# Folding 10-inch quadcopter with stabilised cameras

**Who needs it and why**
- Buyers are distributors who sell it under their own names to surveyors, inspectors and flying schools.
- One person carries it to the site in a case, flies it and packs it again.

**Goals**
- Carry 3 kg of payload.
- Fly 30 minutes empty and 10 minutes fully loaded.
- Deliver thermal pictures of 384 x 288 points and 5-megapixel colour pictures, and follow a chosen subject by itself.
- Aim the cameras from straight down to 25° above level and 40° to either side. Hold the picture level with the aircraft banked 40°.
- Keep picture and control link over 10 km of open country.

**Size and mass**
- At most 1.5 kg without battery and payload.
- Stowed, it fits a case bay of 420 x 200 x 130 mm. Small parts may come off by hand and travel beside it.
- It stands on level ground with a payload 40 mm tall fitted.

**Must fit**
- The customer's battery: six cells, 22.2 V, 8 Ah, 1.1 kg, XT60 plug, held by its own two 20 mm straps.

**Use and environment**
- Dry weather, strong sun, dust, damp grass.
- A fully loaded landing may drift, with the whole weight on one foot for a moment.
- The customer can change a broken blade or foot in the field with hexagon keys.

**Volume and cost**
- 5,000 a year.
- Factory cost at most €1,400 without battery, of which at most €300 for frame and covers.

**Design reasoning**

**What the rotors have to lift**

At the brief's mass limit the loaded aircraft weighs 1.5 + 1.1 + 3 = 5.6 kg. My parts add up to about 1.7 kg, so I size for 5.8 kg: 57 N, or 14.2 N a rotor. I want twice that for climbing and gusts, and set the peak at 29 N.

A 254 mm disc needs 152 W of ideal power for 14.2 N. With a figure of merit of 0.6 and 85% drive efficiency that is 298 W, or 13.4 A at 22.2 V, and 54 A for four. The XT60 socket is rated at 60 A. Accessories add up to 1.3 A, and below about 20.3 V the total passes 60 A, so the flight controller must land a loaded aircraft before that; what this costs in flight time has to be worked out. I choose bought 3115 outrunners of 900 KV. Hover takes about 253 W at 10,850 rpm, or 0.22 N m, against 0.37 lasting. Peak thrust at 15,500 rpm takes about 0.46 N m, against 0.6.

**Getting 444 mm between motors into the case**

The motors stand 328 mm apart across and 299 mm along, which leaves 45 mm between neighbouring discs. No rigid frame of that size enters a 420 x 200 mm bay, so the arms fold flat against the body. Each is 165 mm from pivot to motor, but front and rear pivots are only 110 mm apart, so folded arms must pass each other. They lean out by 9° to take the motors past nose and tail, so front and rear arms cross beside the body's middle. At one level, one pair would need its pivots at least an arm's width, 20 mm, further out, on longer wings. I put the rear arms 28 mm above the front ones. That leaves 21 mm between their faces, enough for the motor leads' covers.

One-piece propellers laid lengthwise would span 2 x (108 + 127) = 470 mm. Folding blades bring the length to 378 mm. The price is an order of packing: legs and antennas come off first, since a rear leg would cross the front arm, then the rear arms fold, then the front ones.

The body is a box: top and bottom plates 3 mm thick, 36 mm apart on posts. A hinge plate at each end makes a fork for the arm roots. The battery lies on top and the payload hangs below. With both below, the legs would grow by the height of the pack. The belly stands 48 mm above the floor, which clears a 40 mm payload.

**Arms: stiffness against money**

I compare three materials at 20 x 7 mm. Aluminium 6061-T6 (69 GPa), held 145 mm from the motor, bends 29 x 145³ / (3 x 69,000 x 572) = 0.75 mm at peak thrust. Glass-filled nylon, about 6 GPa when damp, would have to be 16 mm thick to match, and would then be heavier. Carbon laminate nearly matches aluminium at 7 mm and would save about 0.2 kg over arms and main plates. It also costs many times as much per kilogram and wears cutters quickly. The €300 for frame and covers decides for aluminium, and I pay in mass.

Under thrust the weakest section is beside the latch, where a 7 mm opening leaves 13 mm of width. Peak thrust gives 29 x 125.5 / 106 = 34 MPa there. In a drifting landing 57 N pushes up and 57 N drags outwards on a rear foot, 119 mm below the arm's middle. That is worst 20 mm short of the motor's axis, where a pocket leaves a 1 mm skin and two 1.5 mm ribs, about 38 mm³ of section modulus: 57 x (20 + 119) / 38 = 209 MPa, against 240 of yield. Pockets 6 mm deep lighten the outer half and cost a little stiffness.

Plates are cut by laser, then bored and notched in a router. Arms are faced from 8 mm plate to 7 ±0.05 mm, because their thickness sets the hinge's float. All are hard anodised against wear.

**A joint without play**

A loose screw would let the arm rattle, and the brief wants quick packing. I use a cam lever on a draw bolt 15.5 mm from the pivot. It stands 23° past its centre when shut. Five disc springs in series hold 265 N, so a little bedding-in does not slacken it. At peak thrust the arm pries the plates with 29 x 177 / 40 = 128 N at 28 mm, or 3.6 N m; the clamp answers with 265 x 15.5 = 4.1 N m. Spring tolerance and lost preload have still to be set against that lead.

Friction cannot hold the arm against folding. A foot that catches with 57 N sideways turns it with 57 x 165 = 9.4 N m, and the clamp's two faces, at a friction of 0.2, hold about 2 x 0.2 x 265 x 15.5 = 1.6 N m. So a hardened 3 mm pin in the lever drops through the plate's notch into the arm. It does the locking, with 9,400 / 32 = 294 N or 42 MPa in shear, and the clamp takes out the play.

**Legs and payload**

Each leg is a 9 mm tube under a motor, in a collar whose spigot plugs into a nylon socket and is held by an O-ring. It pulls out by hand. On a rear leg the 57 N side load acts 102.5 mm below the socket and bends the 7.4 mm spigot with 147 MPa.

Two straps pass over bars of 7 x 3 mm in the belly box's floor. A bar carries half the payload's 30 N: 15 x 21 / 8 / 10.5 = 4 MPa at rest. A tight strap and a hard landing raise that, I estimate to about 60 MPa at the bar's ends, which is still to be tested.

**The cameras under the brow**

Turning the cameras while the aircraft holds its heading takes three axes, all crossing at one point. An upright yaw motor would stand at the very front of the nose. Leaning the yaw axis back 24° brings it under the hood. Bought hollow-shaft motors drive directly with 0.01 N m each. I estimate that the head's weight asks 0.003 in pitch and roll and 0.006 in yaw at 45° of bank. The fine leads run through the shafts. Four silicone dampers carry the whole unit.

**Covers, boards and leads**

At 5,000 a year moulds pay for themselves. Side panels, nose carrier, tail, belly box and gimbal shells are glass-filled nylon; the sunlit nose cover is ASA. Most walls are 1.6 mm with 0.7° of draft. Belly plate, faceplate and fork caps carry no thrust and are routed from phenolic laminate. The yaw arm is a bent 1.5 mm 5052 strip.

Speed controller, link, subject tracker, cameras and satellite receiver are bought. The flight controller is our own board, with a fused socket for each accessory. The motors' rail has no fuse, since one that blew would drop the aircraft. Three leads run to each motor, in a slack loop round the pivot and then under a channel on the arm. Two blade antennas stand behind the tail at 41°, clear of the metal plates.

**Building and mending it**

The front hinge is built upside down, then turned over for speed controller, tail, panels, nose and rear arms. The motor and battery leads are soldered from above before the flight controller goes in. The top plate closes the body; belly, legs and rotors follow. A propeller comes off with two screws and a blade with one more. The belly box comes off with four.

**Against the brief**

- Payload 3 kg: met on thrust, with 29 N against a mean of 14.2 N a rotor. The straps centre the payload 14 mm behind the rotors' middle, which adds about 0.7 N to each rear one.
- Mass 1.5 kg: missed, at about 1.7 kg. The same outlines in carbon would come close to it. Arms and main plates must change to it, with metal linings where hard anodising now takes the wear of pivots and lock pins, and their price has to be worked out against the €300.
- 30 minutes empty: missed. 2.8 kg takes about 18 A, so 26 minutes at most. At 1.5 kg without battery it would be 18 x (2.6 / 2.8)^1.5 = 16.1 A, or 29.8 minutes before link, tracker and cameras take their share, so the next point's question counts here too.
- 10 minutes loaded: missed. 8 Ah at 54 A gives 8.9 minutes, with nothing in reserve. The lighter frame brings 9.4. Question to the buyer: may the rotors grow beyond 10 inches, on longer arms, or will shorter flights do? Longer arms and blades must still fold into the 420 mm bay, and they count against the 1.5 kg.
- Cameras: met, with 384 x 288 points and 5 megapixels.
- Aiming: met for one movement at a time, with 90° down, 30° up, 40° to a side and 45° of roll. Missed in combination: aimed 40° aside, the leaning yaw axis already uses about 17° of roll and 6° of pitch, so 40° of bank to one side, or 25° upwards, is out of reach. Hood, guards and yaw arm must leave all three axes more travel; how much has to be worked out for aim and bank together, and a wider nose takes room from the folded arms.
- Subject tracking and 10 km link: to be tested.
- Case bay: met, at 378 x 174 x 115 mm with battery, legs, antennas and payload straps off.
- 40 mm payload on the ground: met, with 48 mm, less 2.4 mm for each turn of strap, which passes both over and under the payload.
- Battery: met for plug and straps, with an XT60 socket and ways for both straps. The pack's own fit isn't shown: the shut rear latches leave about 63 mm between them. Question to the buyer: how long and wide is it? The socket's warmth at 54 A is to be tested.
- Drifting landing: to be tested. Leg and aluminium arm stay below yield, the arm by only an eighth, without the pocket's notches or the twist of a sideways drag; these, and a carbon arm with its pockets, have still to be worked out. Above about 33 N at an arm's tip the disc springs can give. This landing pries with 57 x (177 + 119) / 40 = 422 N, or 11.8 N m against the clamp's 4.1, so they will: either plates, bolt and pivot are shown to carry it, or the clamp must grow.
- Sun, dust and damp grass: to be tested. The body is open to cooling air and is not for rain.
- Field repair: met for blades and legs. An arm needs a soldering iron.
- 5,000 a year: the processes suit it, but machine time, above all for 20,000 arms, has to be worked out.
- Cost: not costed; parts and assembly must be priced against the €1,400 and the €300 before release. Moulded covers and bought motors and electronics serve it; the change from aluminium to carbon works against it.

**Too heavy, too soon down, and cameras short of travel**

The model that follows still has the aluminium frame, the 10-inch rotors and the narrow nose. All three hold up release: the first two settle the arms, the third the nose's mould.

design.py (build123d, millimetres) builds the pieces and their assembly, and ends with product, the parts list, where each made piece names the folder of its shop programs. Its other words: bodies: what moves as one, the first standing still; joins: how the copies of a body hold; joints: a tree, each at 0 in the pose drawn; stops: copies that meet at the end of a range; cables: drawn only; order: each copy with the way it comes from, and how far; show: about six seconds of the product at work; carries: the load of its use; yearly: how many are made in a year; spec: the ratings, loads, sizes and flows of such a product; drives: what moves each axis; tools: tool points with their payload; balances: it walks, flies, swims or balances; tolerances: datums, sizes and fits that matter, by piece. Part 1 of 3:

FILE: design.py
"""Folding 10-inch quadcopter with a three-axis, two-camera gimbal. The nose points to -y, its left is +x."""
import math

from build123d import *


# ---- Levels above the floor
PLATE_T = 3
ARM_T, ARM_BAND, ARM_PLATE = 7, 0.05, 8  # an arm is faced from thicker plate, since its thickness sets the hinge's float
SHIM_T = 0.5  # self-adhesive film on the plates
ARM_GAP = ARM_T + 2 * SHIM_T
POST_L = 25
BOTTOM_Z = 84
BAY_Z = BOTTOM_Z + PLATE_T
BAY_H = ARM_GAP + PLATE_T + POST_L
TOP_Z = BAY_Z + BAY_H
DECK_Z = TOP_Z + PLATE_T
MID_Z = BAY_Z + BAY_H / 2
FRONT_HINGE_Z = BAY_Z + ARM_GAP
REAR_HINGE_Z = BAY_Z + POST_L
ARM_RISE = (BAY_H - ARM_GAP) / 2  # from the body's middle to an arm's

# ---- Arms: a runs along the arm from its pivot, b across it
PIVOT_X, PIVOT_Y = 29, 55
ARM_L, ARM_W, ARM_ANGLE, FOLD = 165, 20, 35, 116
JOURNAL_D, POST_D, POST_PILOT, HINGE_FLOAT = 7, 9, 1, 0.2  # the journal stands in a counterbore of the outer plate
JOURNAL_PLAY, HINGE_COAT = 0.07, 0.05  # hard anodising closes the bores by 0.025, and thickens arm and hinge plate by as much each
PAD_EDGE = [(-26, ARM_W / 2, 10), (2, 18.5, 2), (10, 18.5, 1), (13.5, 15, 2), (20, 13, 1), (21, 7.5, 2), (24, 4, 1)]
LOBE_W = 16
LOBE = [(11, -LOBE_W, 1), (30, -LOBE_W, 2), (40, -ARM_W / 2, 5)]
WING = [(29, -LOBE_W, 1), (35, -5, 1), (35, 5, 1), (29, 12, 1), (4, 13, 4)]
SHIM_W, SHIM_TO = 24, 28
SHAFT_HOLE = 11
POCKET_DEPTH, POCKET_RIM = 6, 1.5  # lightening pockets in the arm's underside
SHANK_POCKET = (44, 8)  # it ends with the wire cover, whose legs land beside it on a rear arm
INNER_POCKET_R, OUTER_POCKET_R, OUTER_POCKET_W = 3.3, 2.3, 8  # in the motor pad, clear of the leg socket's seat
WIRE_SLOT_A, WIRE_SLOT, WIRE_SLOT_R = 135, (11, 10), 1.5
LEAD_BUSH_T = 0.5  # a flush rubber sleeve keeps the leads off the metal edges of a rear arm's slot
COVER_A, COVER_L, COVER_W, COVER_H, COVER_T = 52, 72, 11, 3.9, 1
LEAD_D, LEAD_PITCH, POWER_LEAD_D = 2.8, 2.9, 5.5  # 16 AWG and 10 AWG silicone wire

# ---- Latches: heights from the outer plate's face
BOLT_A, BOLT_D, BOLT_L = 15.5, 5, 39
HOOK_W = BOLT_D + 0.1
SEAT_D, SEAT_TOP_D, SEAT_H = 15, 13, 3
CAM_R, CAM_OFFSET, TOE_R = 6.6, (-0.6, -1.4), 2.5  # shut, the cam stands 23 degrees past its centre and on its flat toe
CAM_H = SEAT_H + CAM_R - CAM_OFFSET[1]
BARREL_D = 9
LEVER_W, LEVER_L, LEVER_TOP, LEVER_T, LEVER_KNEE, LEVER_DROP, HEEL_R = 14, 61, 8, 4.5, 26, 11.5, 5
FORK_SLOT_W, FORK_SLOT_L, FORK_SLOT_R = 6.2, 12, 2.2
LOOP_W, LOOP_FROM, LOOP_TO = 9, 35, 58.5
WAIST_FROM, WAIST_TO, WAIST = 14, 42, 1
LOCK_A, LOCK_D, LOCK_L, LOCK_NOSE, LOCK_TIP = 32, 3, 30, 3, 1
NOTCH_A, NOTCH_TO = 31, 33  # the shut lock pin stays 1 mm off the notch's end
NOTCH_MOUTH, FUNNEL_A, FUNNEL_W = (36, 7), 39.5, 7  # funnels in wing and arm steer a lever that stands 7 degrees aside
LOCK_W, LOCK_SEAT = LOCK_D + 0.1, LOCK_D - 0.03  # slip fit in the notches, press fit in the lever
LEVER_OPEN, LEVER_STOP = 90, 107  # open, the lever stands on its flat heel and slackens the clamp by 0.8
FRONT_SWIVEL, REAR_SWIVEL = 58, 68  # stowed, the lock pin stands beside the wing, and a front lever's tip beside the gimbal
DISCS, SPRING_H, SPRING_SEAT = 5, 0.6, (12, 0.5)  # disc springs in series, 0.75 each unloaded: 265 N over 0.75 mm of travel, on a hard washer
WASHER_D, WASHER_H = 10.5, 2.6

# ---- Motors, hubs and blades: heights from the arm's top
MOTOR_D, MOTOR_H, MOTOR_BASE_H, MOTOR_PCD, SHAFT_D = 37.2, 26, 4, 19, 5  # 3115 outrunner, four M3 on a 19 mm cross
STATOR_D, STATOR_H, STATOR_Z, TUBE_D = 31, 15, 5.8, 13
MOTOR_BEARING = (11, 4)
HUB_T, HUB_R, HUB_SCREW_Y, HUB_SINK, BLADE_X = 3, 8, 6.5, 1, 12.5
HUB_BORE, HUB_SINK_D = SHAFT_D + 0.05, 6
ROOT_D, ROOT_T, BUSH_D, THRUST_T, CAP_NOSE_R = 15, 4, 6, 0.25, 4.5
WAVE_D, WAVE_T, WAVE_H = 11, 0.1, 0.5  # 0.9 high unloaded, the wave washer alone sets the blade's drag, 15 N mm
BUSH_BORE, BUSH_PLAY, BUSH_L = 3.1, 0.15, WAVE_H + ROOT_T + 2 * THRUST_T  # the screw clamps hub, bush and cap metal to metal
BLADE_Z = MOTOR_H + HUB_T + WAVE_H + THRUST_T + ROOT_T / 2
CAP_Z = BLADE_Z + ROOT_T / 2 + THRUST_T
ROTOR_D, ROTOR_ANGLE, BLADE_LEAD, BLADE_LAG = 254, 23, 135, 108
BLADE_L = ROTOR_D / 2 - BLADE_X
BLADE_LAND, BLADE_FILL = 0.3, 0.4  # the back is fuller up to a short bevel at the trailing edge, so that the mould fills
# station from the pivot, leading and trailing edge across, their heights, thickness, and how much of the neck's section is left
BLADE = [(4, 6.1, -6.1, 0, 0, 3.5, 1), (9, 5.7, -5.9, 0.1, -0.5, 3.3, 0.9), (17, 6.3, -9, 1.5, -3.3, 3, 0.35), (29, 7, -12.5, 2.7, -5.4, 2.5, 0),
         (46, 7, -12, 2.7, -4, 2.1, 0), (70, 5.8, -9.5, 2, -1.8, 1.5, 0), (95, 4, -6.6, 1.2, -0.7, 1.05, 0), (109, 2.6, -4.6, 0.9, -0.3, 0.85, 0),
         (BLADE_L, 0.8, -3, 0.6, 0, 0.7, 0)]
# part of the chord, then the back and the face as parts of the thickness: of the Clark Y aerofoil, and of the neck
AEROFOIL = [(0.015, 0.18, -0.14, 0.2, -0.2), (0.05, 0.38, -0.22, 0.34, -0.34), (0.15, 0.65, -0.26, 0.46, -0.46), (0.3, 0.78, -0.22, 0.5, -0.5),
            (0.5, 0.73, -0.16, 0.5, -0.5), (0.7, 0.52, -0.1, 0.47, -0.47), (0.85, 0.29, -0.05, 0.39, -0.39), (0.95, 0.1, -0.02, 0.28, -0.28), (1, 0, 0, 0.17, -0.17)]

# ---- Legs
SOCKET_D, SOCKET_END_D, SOCKET_H, SOCKET_FLANGE, SOCKET_BORE = 27, 20, 13, 5.5, 7.5
SPIGOT_D, SPIGOT_L, GROOVE_D, GROOVE_W, GROOVE_Z = SOCKET_BORE - 0.1, 14, 5.1, 2, 11  # the spigot bears on the socket's whole length, with its ring near the tip
SOCKET_CORES = (8.2, 4.4, 2.6, 9.5)  # cored from the arm's side: how far out, across at mouth and floor, depth
LIMITER_D = 4.5  # metal sleeves take the motor screws' force past the nylon
NECK_D, NECK_L, COLLAR_D, COLLAR_L, COLLAR_DEPTH = 10.5, 6, 13, 20, 17
LEG_D, LEG_WALL, LEG_PULL = 9, 1, 50
FRONT_LEG_L = MID_Z - ARM_RISE - ARM_T / 2 - SOCKET_H - NECK_L - COLLAR_L + COLLAR_DEPTH
REAR_LEG_L = FRONT_LEG_L + 2 * ARM_RISE

# ---- Body
BODY_X, NOSE_Y, TAIL_Y = 25, -84, 105
CORNER_X, CORNER_Y = 40, 52
HINGE_FROM, HINGE_TO, HINGE_SPACER_Y = 34, 72, 66
NOSE_POST, TAIL_POST, SPACER_D, POST_BOSS, POST_WEB = (17, -78), (16.5, 100), 6, 9.7, 7
M2_CLEAR, M3_CLEAR, M4_CLEAR, PILOT_D, LEAD_IN, REAM_STOCK = 2.2, 3.2, 4.2, 1.7, 0.4, 0.2
PANEL_X, WALL, DRAFT, SHUT_OFF = 23, 1.6, 0.7, 4  # draft of moulded faces, and of those where steel shuts on steel
AIR_SLOT = (-69, -72.8, 101, 118)  # between side panel and nose: from y to y, from z to z
PAD_T = 3
STACK, ESC_Z, BOARD_T, GROMMET_LIP, STACK_SPACER = 30.5, 96.5, 1.6, 1.5, 5
FC_Z = ESC_Z + BOARD_T + 2 * GROMMET_LIP + STACK_SPACER
ESC_SIZE, FC_SIZE, FC_CORNER, STACK_HOLE = (42, 52), (40, 50), 3, 4
ESC_PADS, ESC_PAD_Y, POWER_X = (11.5, 15, 18.5), 24, 4
LINK_Y, LINK_SIZE, LINK_HOLES = 80, (30, 30, 12), 20
CAPACITOR_D, CAPACITOR_L, CAPACITOR_Y = 12.5, 25, 31
HARNESS_Y, HARNESS_HOLE = 22, 12
BOX_X, BOX_FROM, BOX_TO, BOX_Z, BOX_H, BOX_FLOOR = 22, -15, 54, 48, 25, 3  # the floor's thickness is that of the bars that carry the payload
BOX_GRIP, BOX_SINK_D, BOX_SCREW_X, BOX_INSET = 3.5, 6.2, 12, 8.5  # the box comes off by four screws from below, up hollow towers
BOX_Y = (BOX_FROM + BOX_TO) / 2
BOX_SCREWS = [(side * BOX_SCREW_X, y) for side in (1, -1) for y in (BOX_FROM + BOX_INSET, BOX_TO - BOX_INSET)]
BELLY_Z = BOX_Z + BOX_H
SLIT_Y, SLIT_TOP, LAMP_AT, LAMP_D = 25, 61, (46, 57), 1.6
TRACKER_SIZE, TRACKER_HOLES, TRACKER_Z = (30, 40), (25, 35), 56
STRAP_W, STRAP_T, STRAP_X, STRAP_BELLY, STRAP_LOOP, PAYLOAD_STRAPS = 20, 1.2, 28, 7, 27.5, (-3, 31)
STRAP_BAR, STRAP_SLOT = 7, (2.2, STRAP_W + 1)  # each payload strap runs over a bar between two slots in the box's floor
STRAP_WAY, PACK_STRAPS, PANEL_NOTCH = STRAP_W + 2, (-31, 23), 2  # ways for the battery's two straps under the top plate
RELIEF_X, RELIEF_TO, RELIEF_R, RELIEF_DEPTH = 12, 34, 6.5, 1.5  # the rear strap lies above the folded arms
INLET_Y, INLET_SCREW_X, INLET_SIZE, TAIL_Z = 119, 10.25, (16, 8.2), 61  # XT60 panel socket
PLUS_SIDE = -1  # an XT60 has plus at its square end and minus at its chamfered end
TAIL_ROOF, TAIL_FRONT, TAIL_TONGUE = PLATE_T, 90, (19, 128)  # a tongue of the bottom plate lies under the inlet's terminals
# height, half width at the front, the rear corner, the point, and how much the slope widens a wall there
TAIL = [(TAIL_Z, 23.8, (25.3, 150.5), 157.6, 1), (100, 23.3, (24.8, 150), 157, 1.2), (DECK_Z, 21.3, (22, 123), 136, 1.45)]
FIN_X, FIN_FROM, FIN_TIP, FIN_BACK = 30, 99, (117, 64), (120, 134.4)  # its sloping back, from y to y
ANTENNA_ROOT, ANTENNA_ANGLE, ANTENNA_SIZE = (31, 134, 66.5), 41, (11, 141, 4)
JACK_L, JACK_SCREW, COAX_AT, COAX_HOLE, PLUG_SIZE = 13, 4.5, 10, 2.5, (2.4, 4)
SHELF_FROM, SHELF_TO, HOLSTER_FROM, HOLSTER_TO = 135.2, 156, 142.4, 153
HOLSTER_PLAY, ANTENNA_PULL = 0.2, 30  # the blades pull out of holster and socket for stowing

# ---- Nose and gimbal
NOSE_TOP, NOSE_DECK_T, CARRIER_X, HEM_Z, GUARD_Z = 125, 2, 24, 99, 59
HOOD_X, HOOD_TOP_X, HOOD_WALL, ARCH_R = 36.3, 22.5, 3, 35  # the arch is centred on the gimbal
HOOD_PLAN = [(0, -137.4, 95), (HOOD_X, -128.4), (HOOD_X, -108.5, 6), (26.6, -93.5, 10), (CARRIER_X + 0.3, -87.5, 10), (CARRIER_X + 0.3, NOSE_Y - 0.2)]  # at the hem
HOOD_ROOM = [(0, -132.4, 50), (22, -128.4, 6), (34.2, -115, 4), (34.2, -108.6, 4), (24.8, -94.2, 8), (22.2, -88.4, 5), (22.2, -86.1, 1)]  # at the guards' foot
HOOD_EDGE = [(-137.5, 126), (-116.5, 95.5, 4), (-97, 88, 2), (-96.4, 72, 3), (-94, GUARD_Z, 1)]  # from the side: brow, hem and guard
COVER_FLANGE, COVER_TOP, CROWN, COVER_BACK, COVER_FRONT = 3, 156, 1.8, -85, -131
COVER_SCREW, TONGUE = (18, -126), (16, 3.5)  # the cover's tongue hooks under the top plate
PITCH_Y, GIMBAL_Z = -132.5, 87.5  # all three axes cross here
YAW_LEAN, YAW_RANGE = 24, 45  # beyond this range the roll motor meets the guards; the yaw motor leans back under the hood
SERVO_D, SERVO_L, SERVO_BORE, SERVO_SCREW, SERVO_GRIP, SERVO_SEAT = 18.5, 7.5, 3.2, 4.5, 1.5, 3.5
SERVO_PILOT, PILOT_L = 5, 0.8  # each face of a gimbal motor is centred in a reamed hole
YAW_FACE, ROLL_FACE, HEAD_X = 32, 29, 20  # from the crossing to the rotors' faces
YAW_ARM_W, YAW_ARM_BEND, YAW_ARM_WAY = 16, 3, (15, 3.5)
CUP_D, CUP_FROM, FORK_H, CAP_T = 24, HEAD_X + 1, 11, 0.6
CUP_TO, CUP_BORE = HEAD_X + SERVO_L + SERVO_SEAT, SERVO_D + 1.1  # the pitch motor's room is cored through the bearing's cup
FORK_WAY, FORK_WAY_D, FORK_GAP = (30, 10.3), 2, 5.6  # where the leads leave a cup for its arm; room for the roll motor's screws
TRUNNION_D, TRUNNION_BEARING, BEARING_X = 15, (21, 4), HEAD_X + 2.2  # 6702 bearing
TRUNNION_BORE, TRUNNION_SEAT, TRUNNION_FLANGE, TRUNNION_SHOULDER = 11, 14, (17, 1), (16.6, 1)  # it floats 0.2 along the axis
BEARING_SEAT = TRUNNION_BEARING[0] + 0.1  # the outer ring is bonded in with toughened epoxy
BALL_PCD, BALL_D = 18, 1.6
FACE_Y, FACE_SIZE, FACE_R, FACE_T, LENS_Z = -21, (30, 38), 10, 1.5, 9.5
HEAD_SEAM, HEAD_LIP, HEAD_BOSS, LEDGE = 9, 2, 17, 1.2  # the head's back is glued on behind the cups
# distance behind the pitch axis, width, height, corner radius: of the head, and of the rooms in its shell and its back
HEAD = [(FACE_Y, 32, 40, 11), (-11, 36.8, 44.1, 14.3), (0, 39, 46, 15.5), (HEAD_SEAM, 37.8, 43.8, 15.6), (17, 29.5, 33.5, 13.5), (22, 14, 15, 6.5)]
HEAD_ROOM = [(FACE_Y + FACE_T + LEDGE, 30.2, 38, 10.4), (-HEAD_SEAM, 32.8, 40.4, 12.8), (HEAD_SEAM, 33.2, 40.8, 13)]
BACK_ROOM = [(HEAD_SEAM - HEAD_LIP, 30.8, 38.4, 12), (11, 30.6, 38, 12.8), (15.5, 27.5, 32, 12.5), (20.4, 14, 15, 6.5)]
BARREL_M, BEZEL_D, BEZEL_SLEEVE, BEZEL_T, CAMERA_W, CAMERA_L = 12, 16, 14.5, 0.8, 15, 15  # M12 x 0.5 lens barrel
BEZEL_NECK = FACE_T - 0.2
FRONT_DAMPER, REAR_DAMPER = (14.2, -116.5), (14.2, -93)  # the hard front pair carries the gimbal, the soft rear pair holds it level
DAMPER_D, DAMPER_H, DAMPER_NECK, DAMPER_LIP, BASE_T = 6, 4.5, 3, 0.8, 2
YAW_WELL = (11.3, -129.5, -105)  # the yaw motor's way through the deck: half width, from y to y
BASE_Z = NOSE_TOP + DAMPER_H
DRIVER_Y, DRIVER_SIZE, DRIVER_SCREW_X, DRIVER_Z = -106, (30, 20), 11.5, BASE_Z + BASE_T + 7
NOSE_WAY_Y, GPS_Y, GPS_SIZE = -90.5, -107, (22, 22, 8)

UP = (Align.CENTER, Align.CENTER, Align.MIN)
DOWN = (Align.CENTER, Align.CENTER, Align.MAX)
SIDES = (1, -1)


def polar(r, angle):
    return r * math.cos(math.radians(angle)), r * math.sin(math.radians(angle))


def on_wing(a, b, end=1):
    """A place given along and across the open left arm, as x and y; end is 1 at the rear and -1 at the front."""
    c, s = polar(1, ARM_ANGLE)
    return PIVOT_X + a * c - b * s, end * (PIVOT_Y + a * s + b * c)


def pair(x, *rest):
    return [(side * x, *rest) for side in SIDES]


def both_sides(half):
    return [*half, *[(-x, *rest) for x, *rest in reversed(half) if x]]


def profile(corners, plane=Plane.XY):
    """A face through corners (u, v), or (u, v, radius) where they are rounded."""
    with BuildSketch() as face:
        Polygon(*[corner[:2] for corner in corners], align=None)
        for u, v, *radius in corners:
            if radius:
                fillet(face.vertices().sort_by_distance((u, v, 0))[0], radius[0])
    return plane * face.sketch


def level(z):
    return Plane.XY.offset(z)


def across(y):
    """The upright plane at y: u is x, v is z, and it faces the nose."""
    return Plane.XZ.offset(-y)


def block(x0, x1, y0, y1, z0, z1, mode=Mode.ADD):
    with Locations(((x0 + x1) / 2, (y0 + y1) / 2, (z0 + z1) / 2)):
        Box(abs(x1 - x0), abs(y1 - y0), abs(z1 - z0), mode=mode)


def rounds(places, d, start, end, plane=Plane.XY, mode=Mode.ADD):
    """Bosses, or holes, square to a plane from start to end."""
    with Locations(*[plane.location * Pos(u, v, (start + end) / 2) for u, v in places]):
        Cylinder(d / 2, abs(end - start), mode=mode)


def holes(places, d, start, end, plane=Plane.XY):
    rounds(places, d, start, end, plane, Mode.SUBTRACT)


def cones(places, start_d, end_d, start, end, plane=Plane.XY, mode=Mode.ADD):
    """Drafted bosses, or cored holes."""
    (low, low_d), (high, high_d) = sorted([(start, start_d), (end, end_d)])
    with Locations(*[plane.location * Pos(u, v, low) for u, v in places]):
        Cone(low_d / 2, high_d / 2, high - low, align=UP, mode=mode)


def cored(places, start_d, end_d, start, end, plane=Plane.XY):
    cones(places, start_d, end_d, start, end, plane, Mode.SUBTRACT)


def drafted(depth, angle=DRAFT):
    """How far a face of that depth leans."""
    return abs(depth) * math.tan(math.radians(angle))


def wedge(plane, start, end):
    """A drafted rib or pocket between two rectangles: offset from the plane, u from and to, v from and to."""
    (near, (u0, u1), (v0, v1)), (far, (u2, u3), (v2, v3)) = sorted((at[0], sorted(at[1:3]), sorted(at[3:])) for at in (start, end))
    corner = Plane(plane.from_local_coords((u0, v1, near)), plane.x_dir, -plane.y_dir)
    return Solid.make_wedge(u1 - u0, far - near, v1 - v0, u2 - u0, v1 - v3, u3 - u0, v1 - v2, corner)


def tapered(x0, x1, y0, y1, start, end):
    """A block that narrows by the draft from one height to another."""
    (x0, x1), (y0, y1), lean = sorted((x0, x1)), sorted((y0, y1)), drafted(end - start)
    return wedge(Plane.XY, (start, x0, x1, y0, y1), (end, x0 + lean, x1 - lean, y0 + lean, y1 - lean))


def rise(face, height, mode=Mode.ADD):
    """Extrudes a level face up, or down, and narrows it by the draft."""
    with BuildPart() as prism:
        extrude(face, abs(height), dir=(0, 0, height))
        draft(prism.faces().filter_by(Plane.XY, reverse=True), Plane(face.face().center(), z_dir=(0, 0, height)), DRAFT)
    add(prism.part, mode=mode)


def lead_ins(places, d, plane):
    """Chamfers at the mouths of holes in a face that looks along the plane's normal."""
    with Locations(*[plane.location * Pos(u, v) for u, v in places]):
        Cone(d / 2, d / 2 + LEAD_IN, LEAD_IN, align=DOWN, mode=Mode.SUBTRACT)


def lead_ins_below(places, d, z):
    lead_ins([(x, -y) for x, y in places], d, Plane((0, 0, z), (1, 0, 0), (0, 0, -1)))


def sliding_bores(places, d, bottom, top):
    """Upright bores that slide down over posts."""
    holes(places, d, bottom, top)
    lead_ins_below(places, d, bottom)


def turned(corners):
    """A turned piece from its half section (radius, z)."""
    with BuildPart() as piece:
        revolve(profile(corners, Plane.XZ), Axis.Z)
    return piece.part


def sleeve(outside, bore, length, edge=0.0):
    with BuildPart() as piece:
        Cylinder(outside / 2, length, align=UP)
        if edge:
            chamfer(piece.edges().filter_by(GeomType.CIRCLE), edge)
        Cylinder(bore / 2, length, align=UP, mode=Mode.SUBTRACT)
    return piece.part


CENTRE = [(0, 0)]
STACK_HOLES = [(x * STACK / 2, y * STACK / 2) for x in SIDES for y in SIDES]
MOTOR_HOLES = [polar(MOTOR_PCD / 2, 45 + 90 * k) for k in range(4)]
LINK_SCREWS = [(x * LINK_HOLES / 2, y * LINK_HOLES / 2) for x in SIDES for y in SIDES]
TRACKER_SCREWS = [(x * TRACKER_HOLES[0] / 2, y * TRACKER_HOLES[1] / 2) for x in SIDES for y in SIDES]
FRAME_POSTS = pair(*NOSE_POST) + pair(*TAIL_POST)
FRONT_PIVOTS, REAR_PIVOTS = pair(PIVOT_X, -PIVOT_Y), pair(PIVOT_X, PIVOT_Y)
DAMPERS = pair(*FRONT_DAMPER) + pair(*REAR_DAMPER)
CSK = {3: 6.72, 4: 8.96}  # ISO 10642 head diameters


# ================================================================ plates and arms
# Their cut edges are broken, so that they cut no finger and chafe no lead; drawn sharp

def wing_edge(end):
    return [(*on_wing(a, b, end), r) for a, b, r in [(-15, -LOBE_W, 3), *WING]]


def corner_edge(end):
    return [(BODY_X, end * 38, 6), (CORNER_X, end * CORNER_Y, 1.5), (BODY_X, end * 71, 8)]


def lock_notch(mouth_a, mouth_w):
    """Fits the lock pin where it stands shut, and widens the way it comes."""
    with BuildSketch() as face:
        half = [(NOTCH_A, LOCK_W / 2), (NOTCH_TO, LOCK_W / 2, 2), (mouth_a, mouth_w / 2)]
        add(profile([(a, -b, *r) for a, b, *r in half] + half[::-1]))
        with Locations((NOTCH_A, 0)):
            Circle(LOCK_W / 2)
    return face.sketch


def wings(end):
    return [Pos(side * PIVOT_X, end * PIVOT_Y) * Rot(0, 0, end * (90 - side * (90 - ARM_ANGLE))) for side in SIDES]


def plate_face(corners, end):
    """A plate's outline with the lock pins' notches in its two wings."""
    with BuildSketch() as face:
        add(profile(both_sides(corners)))
        with Locations(*wings(end)):
            add(lock_notch(*NOTCH_MOUTH), mode=Mode.SUBTRACT)
    return face.sketch


def window(half_w, front, rear, crown):
    """A lightening window with an arched rear edge."""
    with BuildSketch() as face:
        with BuildLine():
            Polyline((-half_w, rear), (-half_w + 2, front), (half_w - 2, front), (half_w, rear))
            ThreePointArc((half_w, rear), (0, rear + crown), (-half_w, rear))
        make_face()
        fillet(face.vertices(), 1.5)
    return face.sketch


def strap_reliefs():
    with BuildSketch() as face:
        with Locations(*pair((RELIEF_X + RELIEF_TO) / 2, PACK_STRAPS[1])):
            RectangleRounded(RELIEF_TO - RELIEF_X, STRAP_WAY, RELIEF_R)
    return face.sketch


TOP_EDGE = [(CARRIER_X, NOSE_Y, 1), *corner_edge(-1)[::-1], *wing_edge(1), (21.5, TAIL_Y, 1)]
BOTTOM_EDGE = [(CARRIER_X, NOSE_Y, 1), *wing_edge(-1)[::-1], *corner_edge(1), (22, TAIL_Y, 1), (TAIL_TONGUE[0], TAIL_Y, 1.5), (*TAIL_TONGUE, 4)]
HINGE_EDGE = [(22, HINGE_FROM, 3), (*on_wing(-12, -LOBE_W), 3), *wing_edge(1)[1:], (16, HINGE_TO, 4)]


def make_top_plate():
    with BuildPart() as plate:
        with BuildSketch():
            add(plate_face(TOP_EDGE, 1))
            for side in SIDES:
                add(profile([(side * 16.5, 72, 1.5), (side * 16.5, 92, 1.5), (side * 5, 92, 1.5)]), mode=Mode.SUBTRACT)
            add(profile(both_sides([(9, 30, 1.5), (3, 59, 1.5)])), mode=Mode.SUBTRACT)
            for size in ((12, 4, 13, 4), (12, -21, -14, 4), (12, -61, -43, 4)):
                add(window(*size), mode=Mode.SUBTRACT)
        extrude(amount=PLATE_T)
        extrude(strap_reliefs(), RELIEF_DEPTH, mode=Mode.SUBTRACT)
        holes(REAR_PIVOTS, M4_CLEAR, 0, PLATE_T)
        holes(REAR_PIVOTS, JOURNAL_D, 0, POST_PILOT)
        holes(pair(*on_wing(BOLT_A, 0)), HOOK_W, 0, PLATE_T)
        with Locations(*[(x, y, PLATE_T) for x, y in [*FRAME_POSTS, (0, HINGE_SPACER_Y)]]):
            CounterSinkHole(M3_CLEAR / 2, CSK[3] / 2, counter_sink_angle=90)
        with Locations(*[(x, y, PLATE_T) for x, y in FRONT_PIVOTS]):
            CounterSinkHole(M4_CLEAR / 2, CSK[4] / 2, counter_sink_angle=90)
    return plate.part


BOTTOM_WINDOWS = [(-35, 28, 26), (0, 15, 22), (36.5, 28, 10), (58, 28, 12), (LINK_Y, 26, 13), (96.5, 18, 9)]  # y, width, length: lightness and cooling air


def make_bottom_plate():
    with BuildPart() as plate:
        with BuildSketch():
            add(plate_face(BOTTOM_EDGE, -1))
            for y, w, length in BOTTOM_WINDOWS:
                with Locations((0, y)):
                    RectangleRounded(w, length, 4, mode=Mode.SUBTRACT)
        extrude(amount=PLATE_T)
        holes(FRONT_PIVOTS + REAR_PIVOTS, M4_CLEAR, 0, PLATE_T)
        holes(FRONT_PIVOTS, JOURNAL_D, PLATE_T - POST_PILOT, PLATE_T)
        holes(pair(*on_wing(BOLT_A, 0, -1)), HOOK_W, 0, PLATE_T)
        holes([*FRAME_POSTS, *STACK_HOLES, *BOX_SCREWS, (0, -HINGE_SPACER_Y)], M3_CLEAR, 0, PLATE_T)
        holes([(x, LINK_Y + y) for x, y in LINK_SCREWS], M2_CLEAR, 0, PLATE_T)
        holes([(0, HARNESS_Y)], HARNESS_HOLE, 0, PLATE_T)  # way to the belly box
    return plate.part


def make_hinge_plate():
    with BuildPart() as plate:
        with BuildSketch():
            add(plate_face(HINGE_EDGE, 1))
            with Locations((0, 50)):
                RectangleRounded(22, 18, 5, mode=Mode.SUBTRACT)
        extrude(amount=PLATE_T)
        sliding_bores(REAR_PIVOTS, JOURNAL_D, 0, PLATE_T)
        lead_ins(REAR_PIVOTS, JOURNAL_D, level(PLATE_T))
        holes(pair(*on_wing(BOLT_A, 0)), HOOK_W, 0, PLATE_T)
        holes([(0, HINGE_SPACER_Y)], M3_CLEAR, 0, PLATE_T)
    return plate.part


def make_belly_plate():
    with BuildPart() as plate:
        with BuildSketch():
            with Locations((0, BOX_Y)):
                RectangleRounded(2 * BOX_X, BOX_TO - BOX_FROM, 3)
                RectangleRounded(32, 40, 4, mode=Mode.SUBTRACT)  # air and leads for the tracker
        extrude(amount=PLATE_T)
        holes(BOX_SCREWS, M3_CLEAR, 0, PLATE_T)
    return plate.part


FLARE = math.asin(FUNNEL_W / 2 / math.hypot(FUNNEL_A - NOTCH_TO, LOCK_W / 2)) - math.atan2(LOCK_W / 2, FUNNEL_A - NOTCH_TO)  # the funnel's flanks run into its round end


def pad_pocket(radius, start, end, reach=ARM_L):
    """What lies between the motor pad's rim and the leg socket's seat, from a to a, with round corners."""
    with BuildSketch() as face:
        add(profile([(ARM_L + a, -b) for a, b, _ in PAD_EDGE] + [(ARM_L + a, b) for a, b, _ in PAD_EDGE[::-1]]))
        offset(amount=-POCKET_RIM - radius)
        with Locations(((start + end) / 2, 0)):
            Rectangle(end - start - 2 * radius, ARM_L, mode=Mode.INTERSECT)
        with Locations((ARM_L, 0)):
            Circle(reach - radius, mode=Mode.INTERSECT)
            Circle(SOCKET_D / 2 + radius, mode=Mode.SUBTRACT)
        offset(amount=radius)
    return face.sketch


def arm_pockets():
    """In the outer half of the shank, and either side of the leg socket: where the arm hardly bends."""
    with BuildSketch() as shank:
        with Locations((COVER_A + COVER_L - SHANK_POCKET[0] / 2, 0)):
            SlotOverall(*SHANK_POCKET)
    return [shank.sketch, pad_pocket(INNER_POCKET_R, WIRE_SLOT_A + WIRE_SLOT[0] / 2 + POCKET_RIM, ARM_L),
            pad_pocket(OUTER_POCKET_R, ARM_L, ARM_L + SOCKET_D, SOCKET_D / 2 + OUTER_POCKET_W)]


def make_arm():
    inner, outer = BOLT_A - HOOK_W / 2, BOLT_A + HOOK_W / 2
    pad = [(ARM_L + a, b, r) for a, b, r in PAD_EDGE]
    corners = [(*polar(inner, -52), 2), *LOBE, *[(a, -b, r) for a, b, r in pad], *pad[::-1], (21, ARM_W / 2, 1), (*polar(outer, 20), 1)]
    with BuildPart() as arm:
        with BuildSketch() as face:
            with BuildLine():
                CenterArc((0, 0), inner, 0, 360 - 52)
                Polyline(*[corner[:2] for corner in corners])
                CenterArc((0, 0), outer, 0, 20)
                CenterArc((BOLT_A, 0), HOOK_W / 2, 180, 180)  # the hook's end stops on the draw bolt
            make_face()
            for a, b, r in corners:
                fillet(face.vertices().sort_by_distance((a, b, 0))[0], r)
            add(lock_notch(FUNNEL_A - FUNNEL_W / 2 * math.sin(FLARE), FUNNEL_W * math.cos(FLARE)), mode=Mode.SUBTRACT)
            with Locations((FUNNEL_A, 0)):
                Circle(FUNNEL_W / 2, mode=Mode.SUBTRACT)
            with Locations((WIRE_SLOT_A, 0)):
                RectangleRounded(*WIRE_SLOT, WIRE_SLOT_R, mode=Mode.SUBTRACT)
        extrude(amount=ARM_T / 2, both=True)
        sliding_bores(CENTRE, JOURNAL_D, -ARM_T / 2, ARM_T / 2)
        lead_ins(CENTRE, JOURNAL_D, level(ARM_T / 2))
        holes([(ARM_L, 0)], SHAFT_HOLE, -ARM_T, ARM_T)
        holes([(ARM_L + a, b) for a, b in MOTOR_HOLES], M3_CLEAR, -ARM_T, ARM_T)
        for pocket in arm_pockets():
            extrude(level(-ARM_T / 2) * pocket, POCKET_DEPTH, dir=(0, 0, 1), mode=Mode.SUBTRACT)
    return arm.part


def make_mirrored_arm():
    with BuildPart() as arm:
        add(mirror(make_arm(), Plane.XZ, mode=Mode.PRIVATE))
    return arm.part


def make_lead_bush():
    with BuildPart() as bush:  # a round sleeve, drawn as it lies in the slot
        with BuildSketch():
            RectangleRounded(*WIRE_SLOT, WIRE_SLOT_R)
            offset(amount=-LEAD_BUSH_T, mode=Mode.SUBTRACT)
        extrude(amount=ARM_T / 2, both=True)
    return bush.part


def make_wear_shim():
    with BuildPart() as shim:
        r = SHIM_W / 2
        extrude(profile([(-r, -r, r - 0.5), (SHIM_TO, -r, 3), (SHIM_TO, r, 3), (-r, r, r - 0.5)]), SHIM_T)
        holes(CENTRE, JOURNAL_D + 0.2, 0, SHIM_T)
        holes([(BOLT_A, 0)], BOLT_D + 0.3, 0, SHIM_T)
    return shim.part


COVER_SECTION = both_sides([(COVER_W / 2 - COVER_T, COVER_H - COVER_T), (COVER_W / 2 - COVER_T, 0), (COVER_W / 2, 0),
                            (COVER_W / 2, COVER_H - 0.6), (COVER_W / 2 - 0.6, COVER_H)])


def make_wire_cover():
    with BuildPart() as cover:
        extrude(profile(COVER_SECTION, Plane.YZ), COVER_L)
    return cover.part


def make_rear_pad():
    edge = [(0, 73, 2), (7, 76, 1), (23, 33, 4), (23, 18, 4), (15, -9, 2), (7, -7, 1), (7, 9, 1), (13, 13, 1), (13, 17, 1), (7, 15, 1), (7, 24, 2), (2, 58, 1)]
    with BuildPart() as pad:
        extrude(profile([*edge, *[(-x, y, r) for x, y, r in edge[:0:-1]]]), PAD_T)
    return pad.part


def make_front_pad():
    edge = [(9, -82, 2), (22, -42, 4), (22, -29, 4), (14, -19, 2), (9, -21, 1), (13, -27, 1), (7, -31, 1), (7, -39, 1), (11, -44, 1), (6, -63, 2)]
    with BuildPart() as pad:
        extrude(profile(both_sides(edge)), PAD_T)
    return pad.part


# ================================================================ pivots and latches

HINGE_H = ARM_GAP + PLATE_T
JOURNAL_L, POST_TOTAL = POST_PILOT + HINGE_H + HINGE_COAT + HINGE_FLOAT, POST_PILOT + BAY_H
POST_THREAD = 9


def make_pivot_post():
    """Journal for arm and hinge plate, and the spacer to the far plate; z = 0 bears in the outer plate's counterbore."""
    r, top = (JOURNAL_D - JOURNAL_PLAY) / 2, POST_TOTAL
    with BuildPart() as post:
        add(turned([(0, 0), (r - 0.3, 0), (r, 0.3), (r, JOURNAL_L), (POST_D / 2, JOURNAL_L), (POST_D / 2, top - 0.3), (POST_D / 2 - 0.3, top), (0, top)]))
        holes(CENTRE, 3.3, 0, top)
        holes(CENTRE, 4, 0, POST_THREAD)
        holes(CENTRE, 4, top - POST_THREAD, top)
    return post.part


def make_pivot_washer():
    r = WASHER_D / 2
    return turned([(M4_CLEAR / 2, 0), (r, 0), (r, WASHER_H - 0.3), (r - 0.3, WASHER_H), (CSK[4] / 2, WASHER_H), (M4_CLEAR / 2, WASHER_H - (CSK[4] - M4_CLEAR) / 2)])


def make_cam_seat():
    return turned([(HOOK_W / 2, 0), (SEAT_D / 2, 0), (SEAT_D / 2, 1), (SEAT_TOP_D / 2, SEAT_H), (HOOK_W / 2, SEAT_H)])


BOLT_THREADS = (8, 8)  # barrel end and nut end
BOLT_TOP = CAM_H + 3.5


def make_draw_bolt():
    with BuildPart() as bolt:
        Cylinder(BOLT_D / 2, BOLT_L, align=DOWN)
        chamfer(bolt.edges().filter_by(GeomType.CIRCLE), 0.5)
    return bolt.part


def make_barrel_pin():
    with BuildPart() as pin:
        Cylinder(BARREL_D / 2 - 0.025, LEVER_W)
        chamfer(pin.edges().filter_by(GeomType.CIRCLE), 0.3)
        holes(CENTRE, BOLT_D, -BARREL_D, BARREL_D, Plane.YZ)  # tapped M5
    return pin.part


def lever_side():
    """The lever as seen along its pin: eccentric cam, heel, bar, drooping loop and toe."""
    (x, z), under, toe = CAM_OFFSET, LEVER_TOP - LEVER_T, CAM_R - CAM_OFFSET[0]
    corners = [(x - CAM_R, LEVER_TOP, HEEL_R), (LEVER_KNEE, LEVER_TOP, 30), (LEVER_L, LEVER_TOP - LEVER_DROP, 0.5),
               (LEVER_L, LEVER_TOP - LEVER_DROP - 3.7, 0.5), (LEVER_KNEE - 1, under, 25), (toe, under, 3.5), (toe, z - CAM_R, TOE_R)]
    with BuildSketch() as face:
        with BuildLine():
            Polyline((x - CAM_R, z), *[corner[:2] for corner in corners], (x, z - CAM_R))
            CenterArc(CAM_OFFSET, CAM_R, 180, 90)
        make_face()
        for u, v, r in corners:
            fillet(face.vertices().sort_by_distance((u, v, 0))[0], r)
    return face.sketch


WAIST_R = ((WAIST_TO - WAIST_FROM) ** 2 / 4 + WAIST ** 2) / (2 * WAIST)
LEVER_LOCK = LOCK_A - BOLT_A


def make_cam_lever():
    with BuildPart() as lever:
        extrude(Plane.XZ * lever_side(), LEVER_W / 2, both=True)
        with BuildSketch():
            with Locations((LEVER_L, 0)):
                Rectangle(LEVER_W, 2 * LEVER_W)
            with Locations((LEVER_L - LEVER_W / 2, 0)):
                Circle(LEVER_W / 2, mode=Mode.SUBTRACT)
            with Locations(((LOOP_FROM + LOOP_TO) / 2, 0)):
                SlotOverall(LOOP_TO - LOOP_FROM, LOOP_W)
            RectangleRounded(2 * FORK_SLOT_L, FORK_SLOT_W, FORK_SLOT_R)
            with Locations(*[((WAIST_FROM + WAIST_TO) / 2, side * (LEVER_W / 2 - WAIST + WAIST_R)) for side in SIDES]):
                Circle(WAIST_R)
        extrude(amount=2 * LEVER_TOP, both=True, mode=Mode.SUBTRACT)
        holes(CENTRE, BARREL_D, -LEVER_W, LEVER_W, Plane.XZ)
        for side in SIDES:
            lead_ins(CENTRE, BARREL_D, Plane((0, side * LEVER_W / 2, 0), z_dir=(0, side, 0)))
        holes([(LEVER_LOCK, 0)], LOCK_SEAT, 0, LEVER_TOP)
    return lever.part


def make_lock_pin():
    r = LOCK_D / 2
    return turned([(0, 0), (LOCK_TIP / 2, 0), (r, LOCK_NOSE), (r, LOCK_L - 0.3), (r - 0.3, LOCK_L), (0, LOCK_L)])


def make_spring_seat():
    return sleeve(SPRING_SEAT[0], BOLT_D + 0.3, SPRING_SEAT[1])


def make_disc_spring():
    return turned([(5, 0), (5, 0.5), (2.6, SPRING_H), (2.6, SPRING_H - 0.5)])


# ================================================================ rotors

def make_motor_base():
    bearing_d, bearing_w = MOTOR_BEARING
    top = STATOR_Z + STATOR_H
    with BuildPart() as base:
        with BuildSketch():
            Circle(15)
            with PolarLocations(17, 4):
                Circle(6, mode=Mode.SUBTRACT)
        extrude(amount=MOTOR_BASE_H)
        rounds(CENTRE, TUBE_D, 0, top)
        holes(CENTRE, bearing_d - 2, 0, top)
        holes(CENTRE, bearing_d, 0, 1.5 + bearing_w)
        holes(CENTRE, bearing_d, top - bearing_w, top)
        holes(MOTOR_HOLES, 3, 0, MOTOR_BASE_H)
    return base.part


def make_motor_stator():
    with BuildPart() as stator:  # twelve teeth
        with BuildSketch(level(STATOR_Z)):
            Circle(STATOR_D / 2)
            Circle(STATOR_D / 2 - 1, mode=Mode.SUBTRACT)
            with PolarLocations(STATOR_D / 2, 12, 15):
                Rectangle(3, 1.6, mode=Mode.SUBTRACT)
            with PolarLocations(11.5, 12):
                Rectangle(7, 2)
            Circle(8.3)
            Circle(TUBE_D / 2, mode=Mode.SUBTRACT)
        extrude(amount=STATOR_H)
    return stator.part


def make_motor_windings():
    with BuildPart() as coils:
        with BuildSketch(level(STATOR_Z - 1.4)):
            with PolarLocations(11.3, 12):
                Rectangle(5.6, 4.2)
        extrude(amount=STATOR_H + 2.8)
        with BuildSketch(level(STATOR_Z - 1.4)):
            Circle(10)
            Circle(9, mode=Mode.SUBTRACT)
        extrude(amount=1)
        with BuildSketch(level(STATOR_Z)):
            with PolarLocations(11.5, 12):
                Rectangle(7, 2)
        extrude(amount=STATOR_H, mode=Mode.SUBTRACT)
    return coils.part


def make_motor_bearing():
    return sleeve(MOTOR_BEARING[0], SHAFT_D + 0.04, MOTOR_BEARING[1], 0.2)  # a shielded ball bearing, as one ring


HUB_SCREWS = [(0, side * HUB_SCREW_Y) for side in SIDES]

def make_motor_bell():
    r, skirt, rim = MOTOR_D / 2, MOTOR_BASE_H + 0.5, MOTOR_H - 3.4
    with BuildPart() as bell:
        add(turned([(SHAFT_D / 2, STATOR_Z + STATOR_H), (4, STATOR_Z + STATOR_H), (4, rim - 0.6), (8.2, rim - 0.6), (8.2, rim), (r - 1.2, rim), (r - 1.2, skirt),
                    (r, skirt), (r, rim + 0.6), (r - 0.8, rim + 1.2), (9.5, MOTOR_H - 0.4), (9.5, MOTOR_H), (SHAFT_D / 2, MOTOR_H)]))
        with BuildSketch(level(STATOR_Z)):
            with PolarLocations(STATOR_D / 2 + 1.15, 14):
                Rectangle(1.8, 5.6)  # magnets
        extrude(amount=STATOR_H)
        with BuildSketch(level(rim)):
            with PolarLocations(0, 6):
                add(profile([(9.5, -3.6, 1), (15.4, -7, 1), (16.9, 0, 8), (15.4, 7, 1), (9.5, 3.6, 1)]))
        extrude(amount=4, mode=Mode.SUBTRACT)
        holes(HUB_SCREWS, 3, rim - 1, MOTOR_H)
    return bell.part


def make_motor_shaft():
    r, top = SHAFT_D / 2, MOTOR_H + 4.5
    return turned([(0, 0.5), (4, 0.5), (4, 1.5), (r, 1.5), (r, top - 0.3), (r - 0.3, top), (0, top)])


def hub_face():
    with BuildSketch() as face:
        SlotCenterToCenter(2 * BLADE_X, 2 * HUB_R - 1)
        SlotCenterToCenter(2 * HUB_SCREW_Y - 2, 11, rotation=90)
        fillet([v for v in face.vertices() if abs(v.X) < 6 and abs(v.Y) > 7], 4)
    return face.sketch


def make_hub():
    with BuildPart() as hub:
        extrude(hub_face(), HUB_T)
        holes(CENTRE, HUB_BORE, 0, HUB_T)
        lead_ins(CENTRE, HUB_BORE, Plane((0, 0, 0), z_dir=(0, 0, -1)))
        with Locations(*[(x, y, HUB_T) for x, y in HUB_SCREWS]):
            CounterBoreHole(M3_CLEAR / 2, HUB_SINK_D / 2, HUB_SINK)
        with Locations(*[Pos(side * BLADE_X, 0) * Rot(180, 0, 0) for side in SIDES]):
            CounterSinkHole(M3_CLEAR / 2, CSK[3] / 2, counter_sink_angle=90)
    return hub.part


def make_hub_cap():
    with BuildPart() as cap:
        with BuildSketch() as face:
            with Locations(*pair(BLADE_X, 0)):
                Circle(HUB_R)
            Rectangle(2 * BLADE_X, 5)
            fillet([v for v in face.vertices() if abs(abs(v.Y) - 2.5) < 0.01], 2.2)
            with PolarLocations(BLADE_X, 2):
                add(profile([(0, 0), polar(HUB_R, -45), (HUB_R * math.sqrt(2), 0, CAP_NOSE_R), polar(HUB_R, 45)]))
        extrude(amount=HUB_T)
        holes(pair(BLADE_X, 0), 3, 0, HUB_T)  # tapped M3
    return cap.part


def make_blade_bush():
    return sleeve(BUSH_D - BUSH_PLAY, BUSH_BORE, BUSH_L)


def make_blade_washer():
    return sleeve(12, BUSH_D + 0.1, THRUST_T)


def make_wave_washer():
    def rim(r):
        rise = (WAVE_H - WAVE_T) / 2
        return Edge.make_spline([(*polar(r, angle), rise + polar(rise, 3 * angle)[0]) for angle in range(0, 360, 10)], periodic=True)

    with BuildPart() as washer:
        extrude(Face.make_surface_from_curves(rim(BUSH_D / 2 + 0.1), rim(WAVE_D / 2)), WAVE_T, dir=(0, 0, 1))
    return washer.part


def blade(hand):
    """A round-nosed aerofoil of about 5 inch pitch on a stout neck; hand 1 turns anticlockwise seen from above."""
    with BuildPart() as piece:
        for x, lead, trail, high, low, thick, neck in BLADE:
            back, face = [[(way * math.sqrt(s), thick * (neck * rises[k + 2] + (1 - neck) * rises[k]) + way * s * (BLADE_LAND / 2 + fill * (s < 1))) for s, *rises in AEROFOIL]
                          for k, way, fill in ((0, 1, BLADE_FILL * (1 - neck)), (1, -1, 0))]
            round_nose = [*face[::-1], (0, 0), *back]
            skin = [Vector(hand * (lead + u * u * (trail - lead)), high + u * u * (low - high) + rise) for u, rise in round_nose]
            with BuildSketch(Plane.YZ.offset(x)):
                with BuildLine():
                    add(Edge.make_spline(skin, parameters=[u for u, rise in round_nose]))
                    Line(skin[-1], skin[0])
                make_face()
        loft()
        Cylinder(ROOT_D / 2, ROOT_T)
        holes(CENTRE, BUSH_D, -ROOT_T, ROOT_T)
    return piece.part


def make_blade_ccw():
    return blade(1)


def make_blade_cw():
    return blade(-1)


# ================================================================ legs

def leg_socket_moulding():
    r, (out, mouth, floor, deep) = SOCKET_BORE / 2, SOCKET_CORES
    with BuildPart() as socket:
        add(turned([(r - 0.1, 0), (SOCKET_D / 2, 0), (SOCKET_D / 2 - 0.1, -4), (SOCKET_END_D / 2 + 1, -SOCKET_H + 2.5), (SOCKET_END_D / 2 - 1, -SOCKET_H),
                    (r + 0.6, -SOCKET_H), (r - 0.3, -SOCKET_H + 1.2)]))
        cored(MOTOR_HOLES, LIMITER_D + 0.35, LIMITER_D + 0.2, 0, -SOCKET_FLANGE)
        with BuildSketch(level(-SOCKET_FLANGE)):
            with PolarLocations(MOTOR_PCD / 2 + 3, 4, 45):
                SlotCenterToCenter(6, 6.2)
        extrude(amount=-SOCKET_H, taper=-DRAFT, mode=Mode.SUBTRACT)
        cored([polar(out, 90 * k) for k in range(4)], mouth, floor, 0, -deep)
    return socket.part


def make_leg_socket():
    with BuildPart() as socket:
        add(leg_socket_moulding())
        holes(CENTRE, SOCKET_BORE, -SOCKET_H, 0)
    return socket.part


def make_socket_sleeve():
    return sleeve(LIMITER_D, M3_CLEAR, SOCKET_FLANGE)


def make_leg_collar():
    """z = 0 bears on the socket; an O-ring on the spigot holds the leg in."""
    r, foot = SPIGOT_D / 2, -NECK_L - COLLAR_L
    return turned([(0, SPIGOT_L), (r - 0.6, SPIGOT_L), (r, SPIGOT_L - 0.6), (r, GROOVE_Z + GROOVE_W / 2), (GROOVE_D / 2, GROOVE_Z + GROOVE_W / 2),
                   (GROOVE_D / 2, GROOVE_Z - GROOVE_W / 2), (r, GROOVE_Z - GROOVE_W / 2), (r, 0), (NECK_D / 2, 0), (NECK_D / 2, -NECK_L),
                   (COLLAR_D / 2, -NECK_L), (COLLAR_D / 2, foot + 0.3), (COLLAR_D / 2 - 0.3, foot), (LEG_D / 2 + 0.35, foot), (LEG_D / 2 + 0.05, foot + 0.3),
                   (LEG_D / 2 + 0.05, foot + COLLAR_DEPTH), (0, foot + COLLAR_DEPTH)])


def make_leg_ring():
    with BuildPart() as ring:
        Torus(3.25, 0.75)
    return ring.part


def make_front_leg():
    return sleeve(LEG_D, LEG_D - 2 * LEG_WALL, FRONT_LEG_L)


def make_rear_leg():
    return sleeve(LEG_D, LEG_D - 2 * LEG_WALL, REAR_LEG_L)


# ================================================================ moulded body pieces

def folded_edge(y):
    """Where the inner edge of a folded rear arm passes y."""
    swing = math.radians(FOLD - ARM_ANGLE)
    return PIVOT_X + (PIVOT_Y - y) / math.tan(swing) - ARM_W / 2 / math.sin(swing)


COLUMN_H = POST_L - 2 * HINGE_FLOAT
COLUMNS = [(1, BAY_Z), (-1, TOP_Z - COLUMN_H)]  # which end, and where it stands
COLUMN_BORE = POST_D + 0.25
COLUMN_CORES = [(43.2, 48.6, 47.6, 48.4, 6), (61.4, 65.4, 61.6, 62.4, 5)]  # from y to y at the mouth and at the floor, and depth


def side_panel(side):
    """A wall between two columns that slide over the pivot posts and stop the folded arms."""
    stop, high, low, (slot_from, slot_to, sill, lintel) = folded_edge(-51) - 0.05, BAY_H / 2, BAY_H / 2 - HINGE_H, AIR_SLOT
    half = [(-43, -1), (-29, -1), (-25, -low), (-12, -low), (-12, -high), (43, -high)]
    column, reach = [(PANEL_X, 42), (PANEL_X + WALL, 42), (stop, 51), (stop, 56.5), (26, 67), (PANEL_X, 67)], stop - PANEL_X
    with BuildPart() as panel:
        wall, inside = Plane.YZ.offset(side * (PANEL_X + WALL / 2)), Plane.YZ.offset(side * PANEL_X)
        extrude(profile([(y, MID_Z + z) for y, z in half] + [(-y, MID_Z - z) for y, z in half], wall), WALL / 2, both=True)
        for end, foot in COLUMNS:
            top, lean = foot + COLUMN_H, drafted(reach)
            with BuildPart():
                extrude(profile([(side * x, end * y) for x, y in column], level(foot)), COLUMN_H, dir=(0, 0, 1))
                add(wedge(inside, (0, -TAIL_Y, TAIL_Y, foot, top), (side * reach, -TAIL_Y, TAIL_Y, foot + lean, top - lean)), mode=Mode.INTERSECT)
            for y0, y1, y2, y3, deep in COLUMN_CORES:
                add(wedge(inside, (0, end * y0, end * y1, foot + WALL, top - WALL), (side * deep, end * y2, end * y3, foot + WALL + lean, top - WALL - lean)), mode=Mode.SUBTRACT)
            cored([(side * PIVOT_X, end * PIVOT_Y)], COLUMN_BORE + 2 * drafted(COLUMN_H), COLUMN_BORE, foot, top)
        block(side * PANEL_X, side * (PANEL_X + WALL), -column[-1][1], slot_to, TOP_Z - COLUMN_H, TOP_Z)
        block(0, side * CORNER_X, slot_from, slot_to, sill, lintel, Mode.SUBTRACT)
        for y in PACK_STRAPS:
            block(0, side * CORNER_X, y - STRAP_WAY / 2, y + STRAP_WAY / 2, TOP_Z - PANEL_NOTCH, TOP_Z, Mode.SUBTRACT)
    return panel.part


def make_left_panel():
    with BuildPart() as panel:
        add(side_panel(1))
        with BuildSketch(Plane.YZ.offset(PANEL_X)):
            with Locations((-11, TOP_Z - 6)):
                with GridLocations(5, 0, 9, 1):
                    SlotOverall(6, 2, rotation=-55)
            with Locations((25, MID_Z - 8)):
                with GridLocations(4.5, 0, 6, 1):
                    SlotOverall(12, 1.6, rotation=-55)
            with Locations((-7, FC_Z + 1)):
                RectangleRounded(32, 11, 3)  # reaches the flight controller's USB socket
        extrude(amount=WALL, mode=Mode.SUBTRACT)
    return panel.part


def make_right_panel():
    with BuildPart() as panel:
        add(side_panel(-1))
        with BuildSketch(Plane.YZ.offset(-PANEL_X)):
            with Locations((-8, MID_Z + 5)):
                with GridLocations(4, 4, 8, 5):
                    Rectangle(2, 2, rotation=45)
            with Locations((33, MID_Z - 8)):
                with GridLocations(4.5, 0, 3, 1):
                    SlotOverall(10, 1.6, rotation=-55)
        extrude(amount=-WALL, mode=Mode.SUBTRACT)
    return panel.part


def antenna_frame(side):
    x, y, z = ANTENNA_ROOT
    return Pos(side * x, y, z) * Rot(ANTENNA_ANGLE, 0, 0)


def inlet_face(play=0.0):
    w, h = INLET_SIZE[0] / 2 + play, INLET_SIZE[1] / 2 + play
    return profile([(-w, -h), (w - 2.5, -h), (w, -h + 2.5), (w, h - 2.5), (w - 2.5, h), (-w, h)])


def post_bores(places, waist):
    """Cored from both ends; they slide over the frame's posts."""
    for end in (BAY_Z, TOP_Z):
        cored(places, SPACER_D + 0.25, SPACER_D + 0.25 + 2 * drafted(end - waist), waist, end)


def tail_body(inset=0.0):
    """The tail's outside, or the room so far inside it."""
    with BuildPart() as body:
        loft([profile(both_sides([(front - inset, TAIL_FRONT - 1), (x - inset, y - 0.8 * slope * inset), (0, tip - slope * inset)]), level(z))
              for z, front, (x, y), tip, slope in TAIL], ruled=True)
        if inset:
            split(bisect_by=level(DECK_Z - TAIL_ROOF), keep=Keep.BOTTOM)
        if inset == WALL:
            fillet([edge for edge in body.edges() if edge.center().Y > TAIL_FRONT and edge.center().Z > TAIL_Z + 1 and abs(edge.center().Z - TAIL[1][0]) > 0.1], WALL / 2)
    return body.part


TAIL_HEM = [(TAIL_FRONT, BAY_Z), (FIN_FROM, BAY_Z), (*FIN_TIP, 2), (SHELF_FROM - 1, 71), (SHELF_FROM - 0.3, TAIL_Z)]  # the lower edge, from the side; the tail is open below
TAIL_LIP = (TAIL_FRONT + drafted(BAY_H, SHUT_OFF), TOP_Z)


def under_antenna(solid, above):
    """What lies below a plane so far above the antennas' middle."""
    return solid.split(Plane(antenna_frame(1)).offset(above), Keep.BOTTOM)


def holster(side, wall):
    """A bridge over an antenna, or with no wall the window under it."""
    x, half, high = side * ANTENNA_ROOT[0], ANTENNA_SIZE[0] / 2 + HOLSTER_PLAY + wall, BAY_Z - TAIL_Z
    foot, lean = half + drafted(high), drafted(high, SHUT_OFF)
    bridge = wedge(Plane.XY, (TAIL_Z, x - foot, x + foot, HOLSTER_FROM, HOLSTER_TO), (BAY_Z, x - half, x + half, HOLSTER_FROM + lean, HOLSTER_TO - lean))
    return under_antenna(bridge, ANTENNA_SIZE[2] / 2 + HOLSTER_PLAY + wall)


def shelf(side, inset):
    x, half = side * ANTENNA_ROOT[0], ANTENNA_SIZE[0] / 2 + HOLSTER_PLAY + WALL + drafted(BAY_Z - TAIL_Z) - inset
    return under_antenna(tapered(x - half, x + half, SHELF_FROM + inset, SHELF_TO - inset, TAIL_Z, BAY_Z), -ANTENNA_SIZE[2] / 2 - inset)


def tail_moulding():
    (post_x, post_y), back, outside, room = TAIL_POST, TAIL[0][3] + 1, tail_body(), tail_body(WALL)

    def fin(inset):
        """Both guard fins, as one blister across the tail."""
        x, front = FIN_X - inset, FIN_FROM - 0.5 - 6 * inset
        return wedge(Plane.XY, (BAY_Z + WALL - inset, -x, x, front, FIN_BACK[0] - 0.6 * inset), (FIN_TIP[1], -x - 0.4, x + 0.4, front - 0.4, FIN_BACK[1] - 1.2 * inset))

    with BuildPart() as tail:
        add([outside, fin(0), *[shelf(side, 0) for side in SIDES], *[holster(side, WALL) for side in SIDES]])
        add([room, fin(WALL), *[shelf(side, WALL) for side in SIDES]], mode=Mode.SUBTRACT)
        for side in SIDES:
            x = side * ANTENNA_ROOT[0]
            add(under_antenna(tapered(x - 2.2, x + 2.2, SHELF_FROM + 0.5, HOLSTER_FROM + 3, BAY_Z, TAIL_Z), -ANTENNA_SIZE[2] / 2 - 0.5))  # rib for the socket's screw
            add(holster(side, 0), mode=Mode.SUBTRACT)
            with BuildPart():
                add(tapered(side * post_x, side * FIN_X, post_y - POST_WEB / 2, post_y + POST_WEB / 2, TOP_Z, BAY_Z))
                cones([(side * post_x, post_y)], POST_BOSS, POST_BOSS - 2 * drafted(BAY_H), TOP_Z, BAY_Z)
                add(tail_body(WALL / 2), mode=Mode.INTERSECT)
        edge = [*TAIL_HEM, (back, TAIL_Z), (back, DECK_Z), (TAIL_Y + 0.2, DECK_Z), (TAIL_Y + 0.2, TOP_Z), TAIL_LIP]
        extrude(profile(edge, Plane.YZ), 2 * FIN_X, both=True, mode=Mode.INTERSECT)
        post_bores(pair(*TAIL_POST), MID_Z)
        extrude(Pos(0, INLET_Y, DECK_Z) * inlet_face(0.15), -TAIL_ROOF, mode=Mode.SUBTRACT)
        holes(pair(INLET_SCREW_X, INLET_Y), 2.7, DECK_Z - TAIL_ROOF, DECK_Z)
    return tail.part


def make_tail_housing():
    with BuildPart() as tail:
        add(tail_moulding())
        for side in SIDES:
            holes([(0, JACK_SCREW)], PILOT_D, -11, 0, Plane(antenna_frame(side)))
        coax = (antenna_frame(1) * Pos(0, COAX_AT, 0)).position
        holes([(coax.Y, coax.Z)], COAX_HOLE, -FIN_X, FIN_X, Plane.YZ)
    return tail.part


def arch():
    return Solid.make_cylinder(ARCH_R, 2 * ARCH_R, Plane((0, HOOD_PLAN[2][1] - 4, GIMBAL_Z), z_dir=(0, -1, 0)))


def nose_way():
    """The notch for the leads and the cover's tongue"""
    return wedge(Plane.XY, (NOSE_TOP, -10, 10, NOSE_WAY_Y - 3.5, NOSE_Y), (112, -9, 9, -87.2, NOSE_Y))
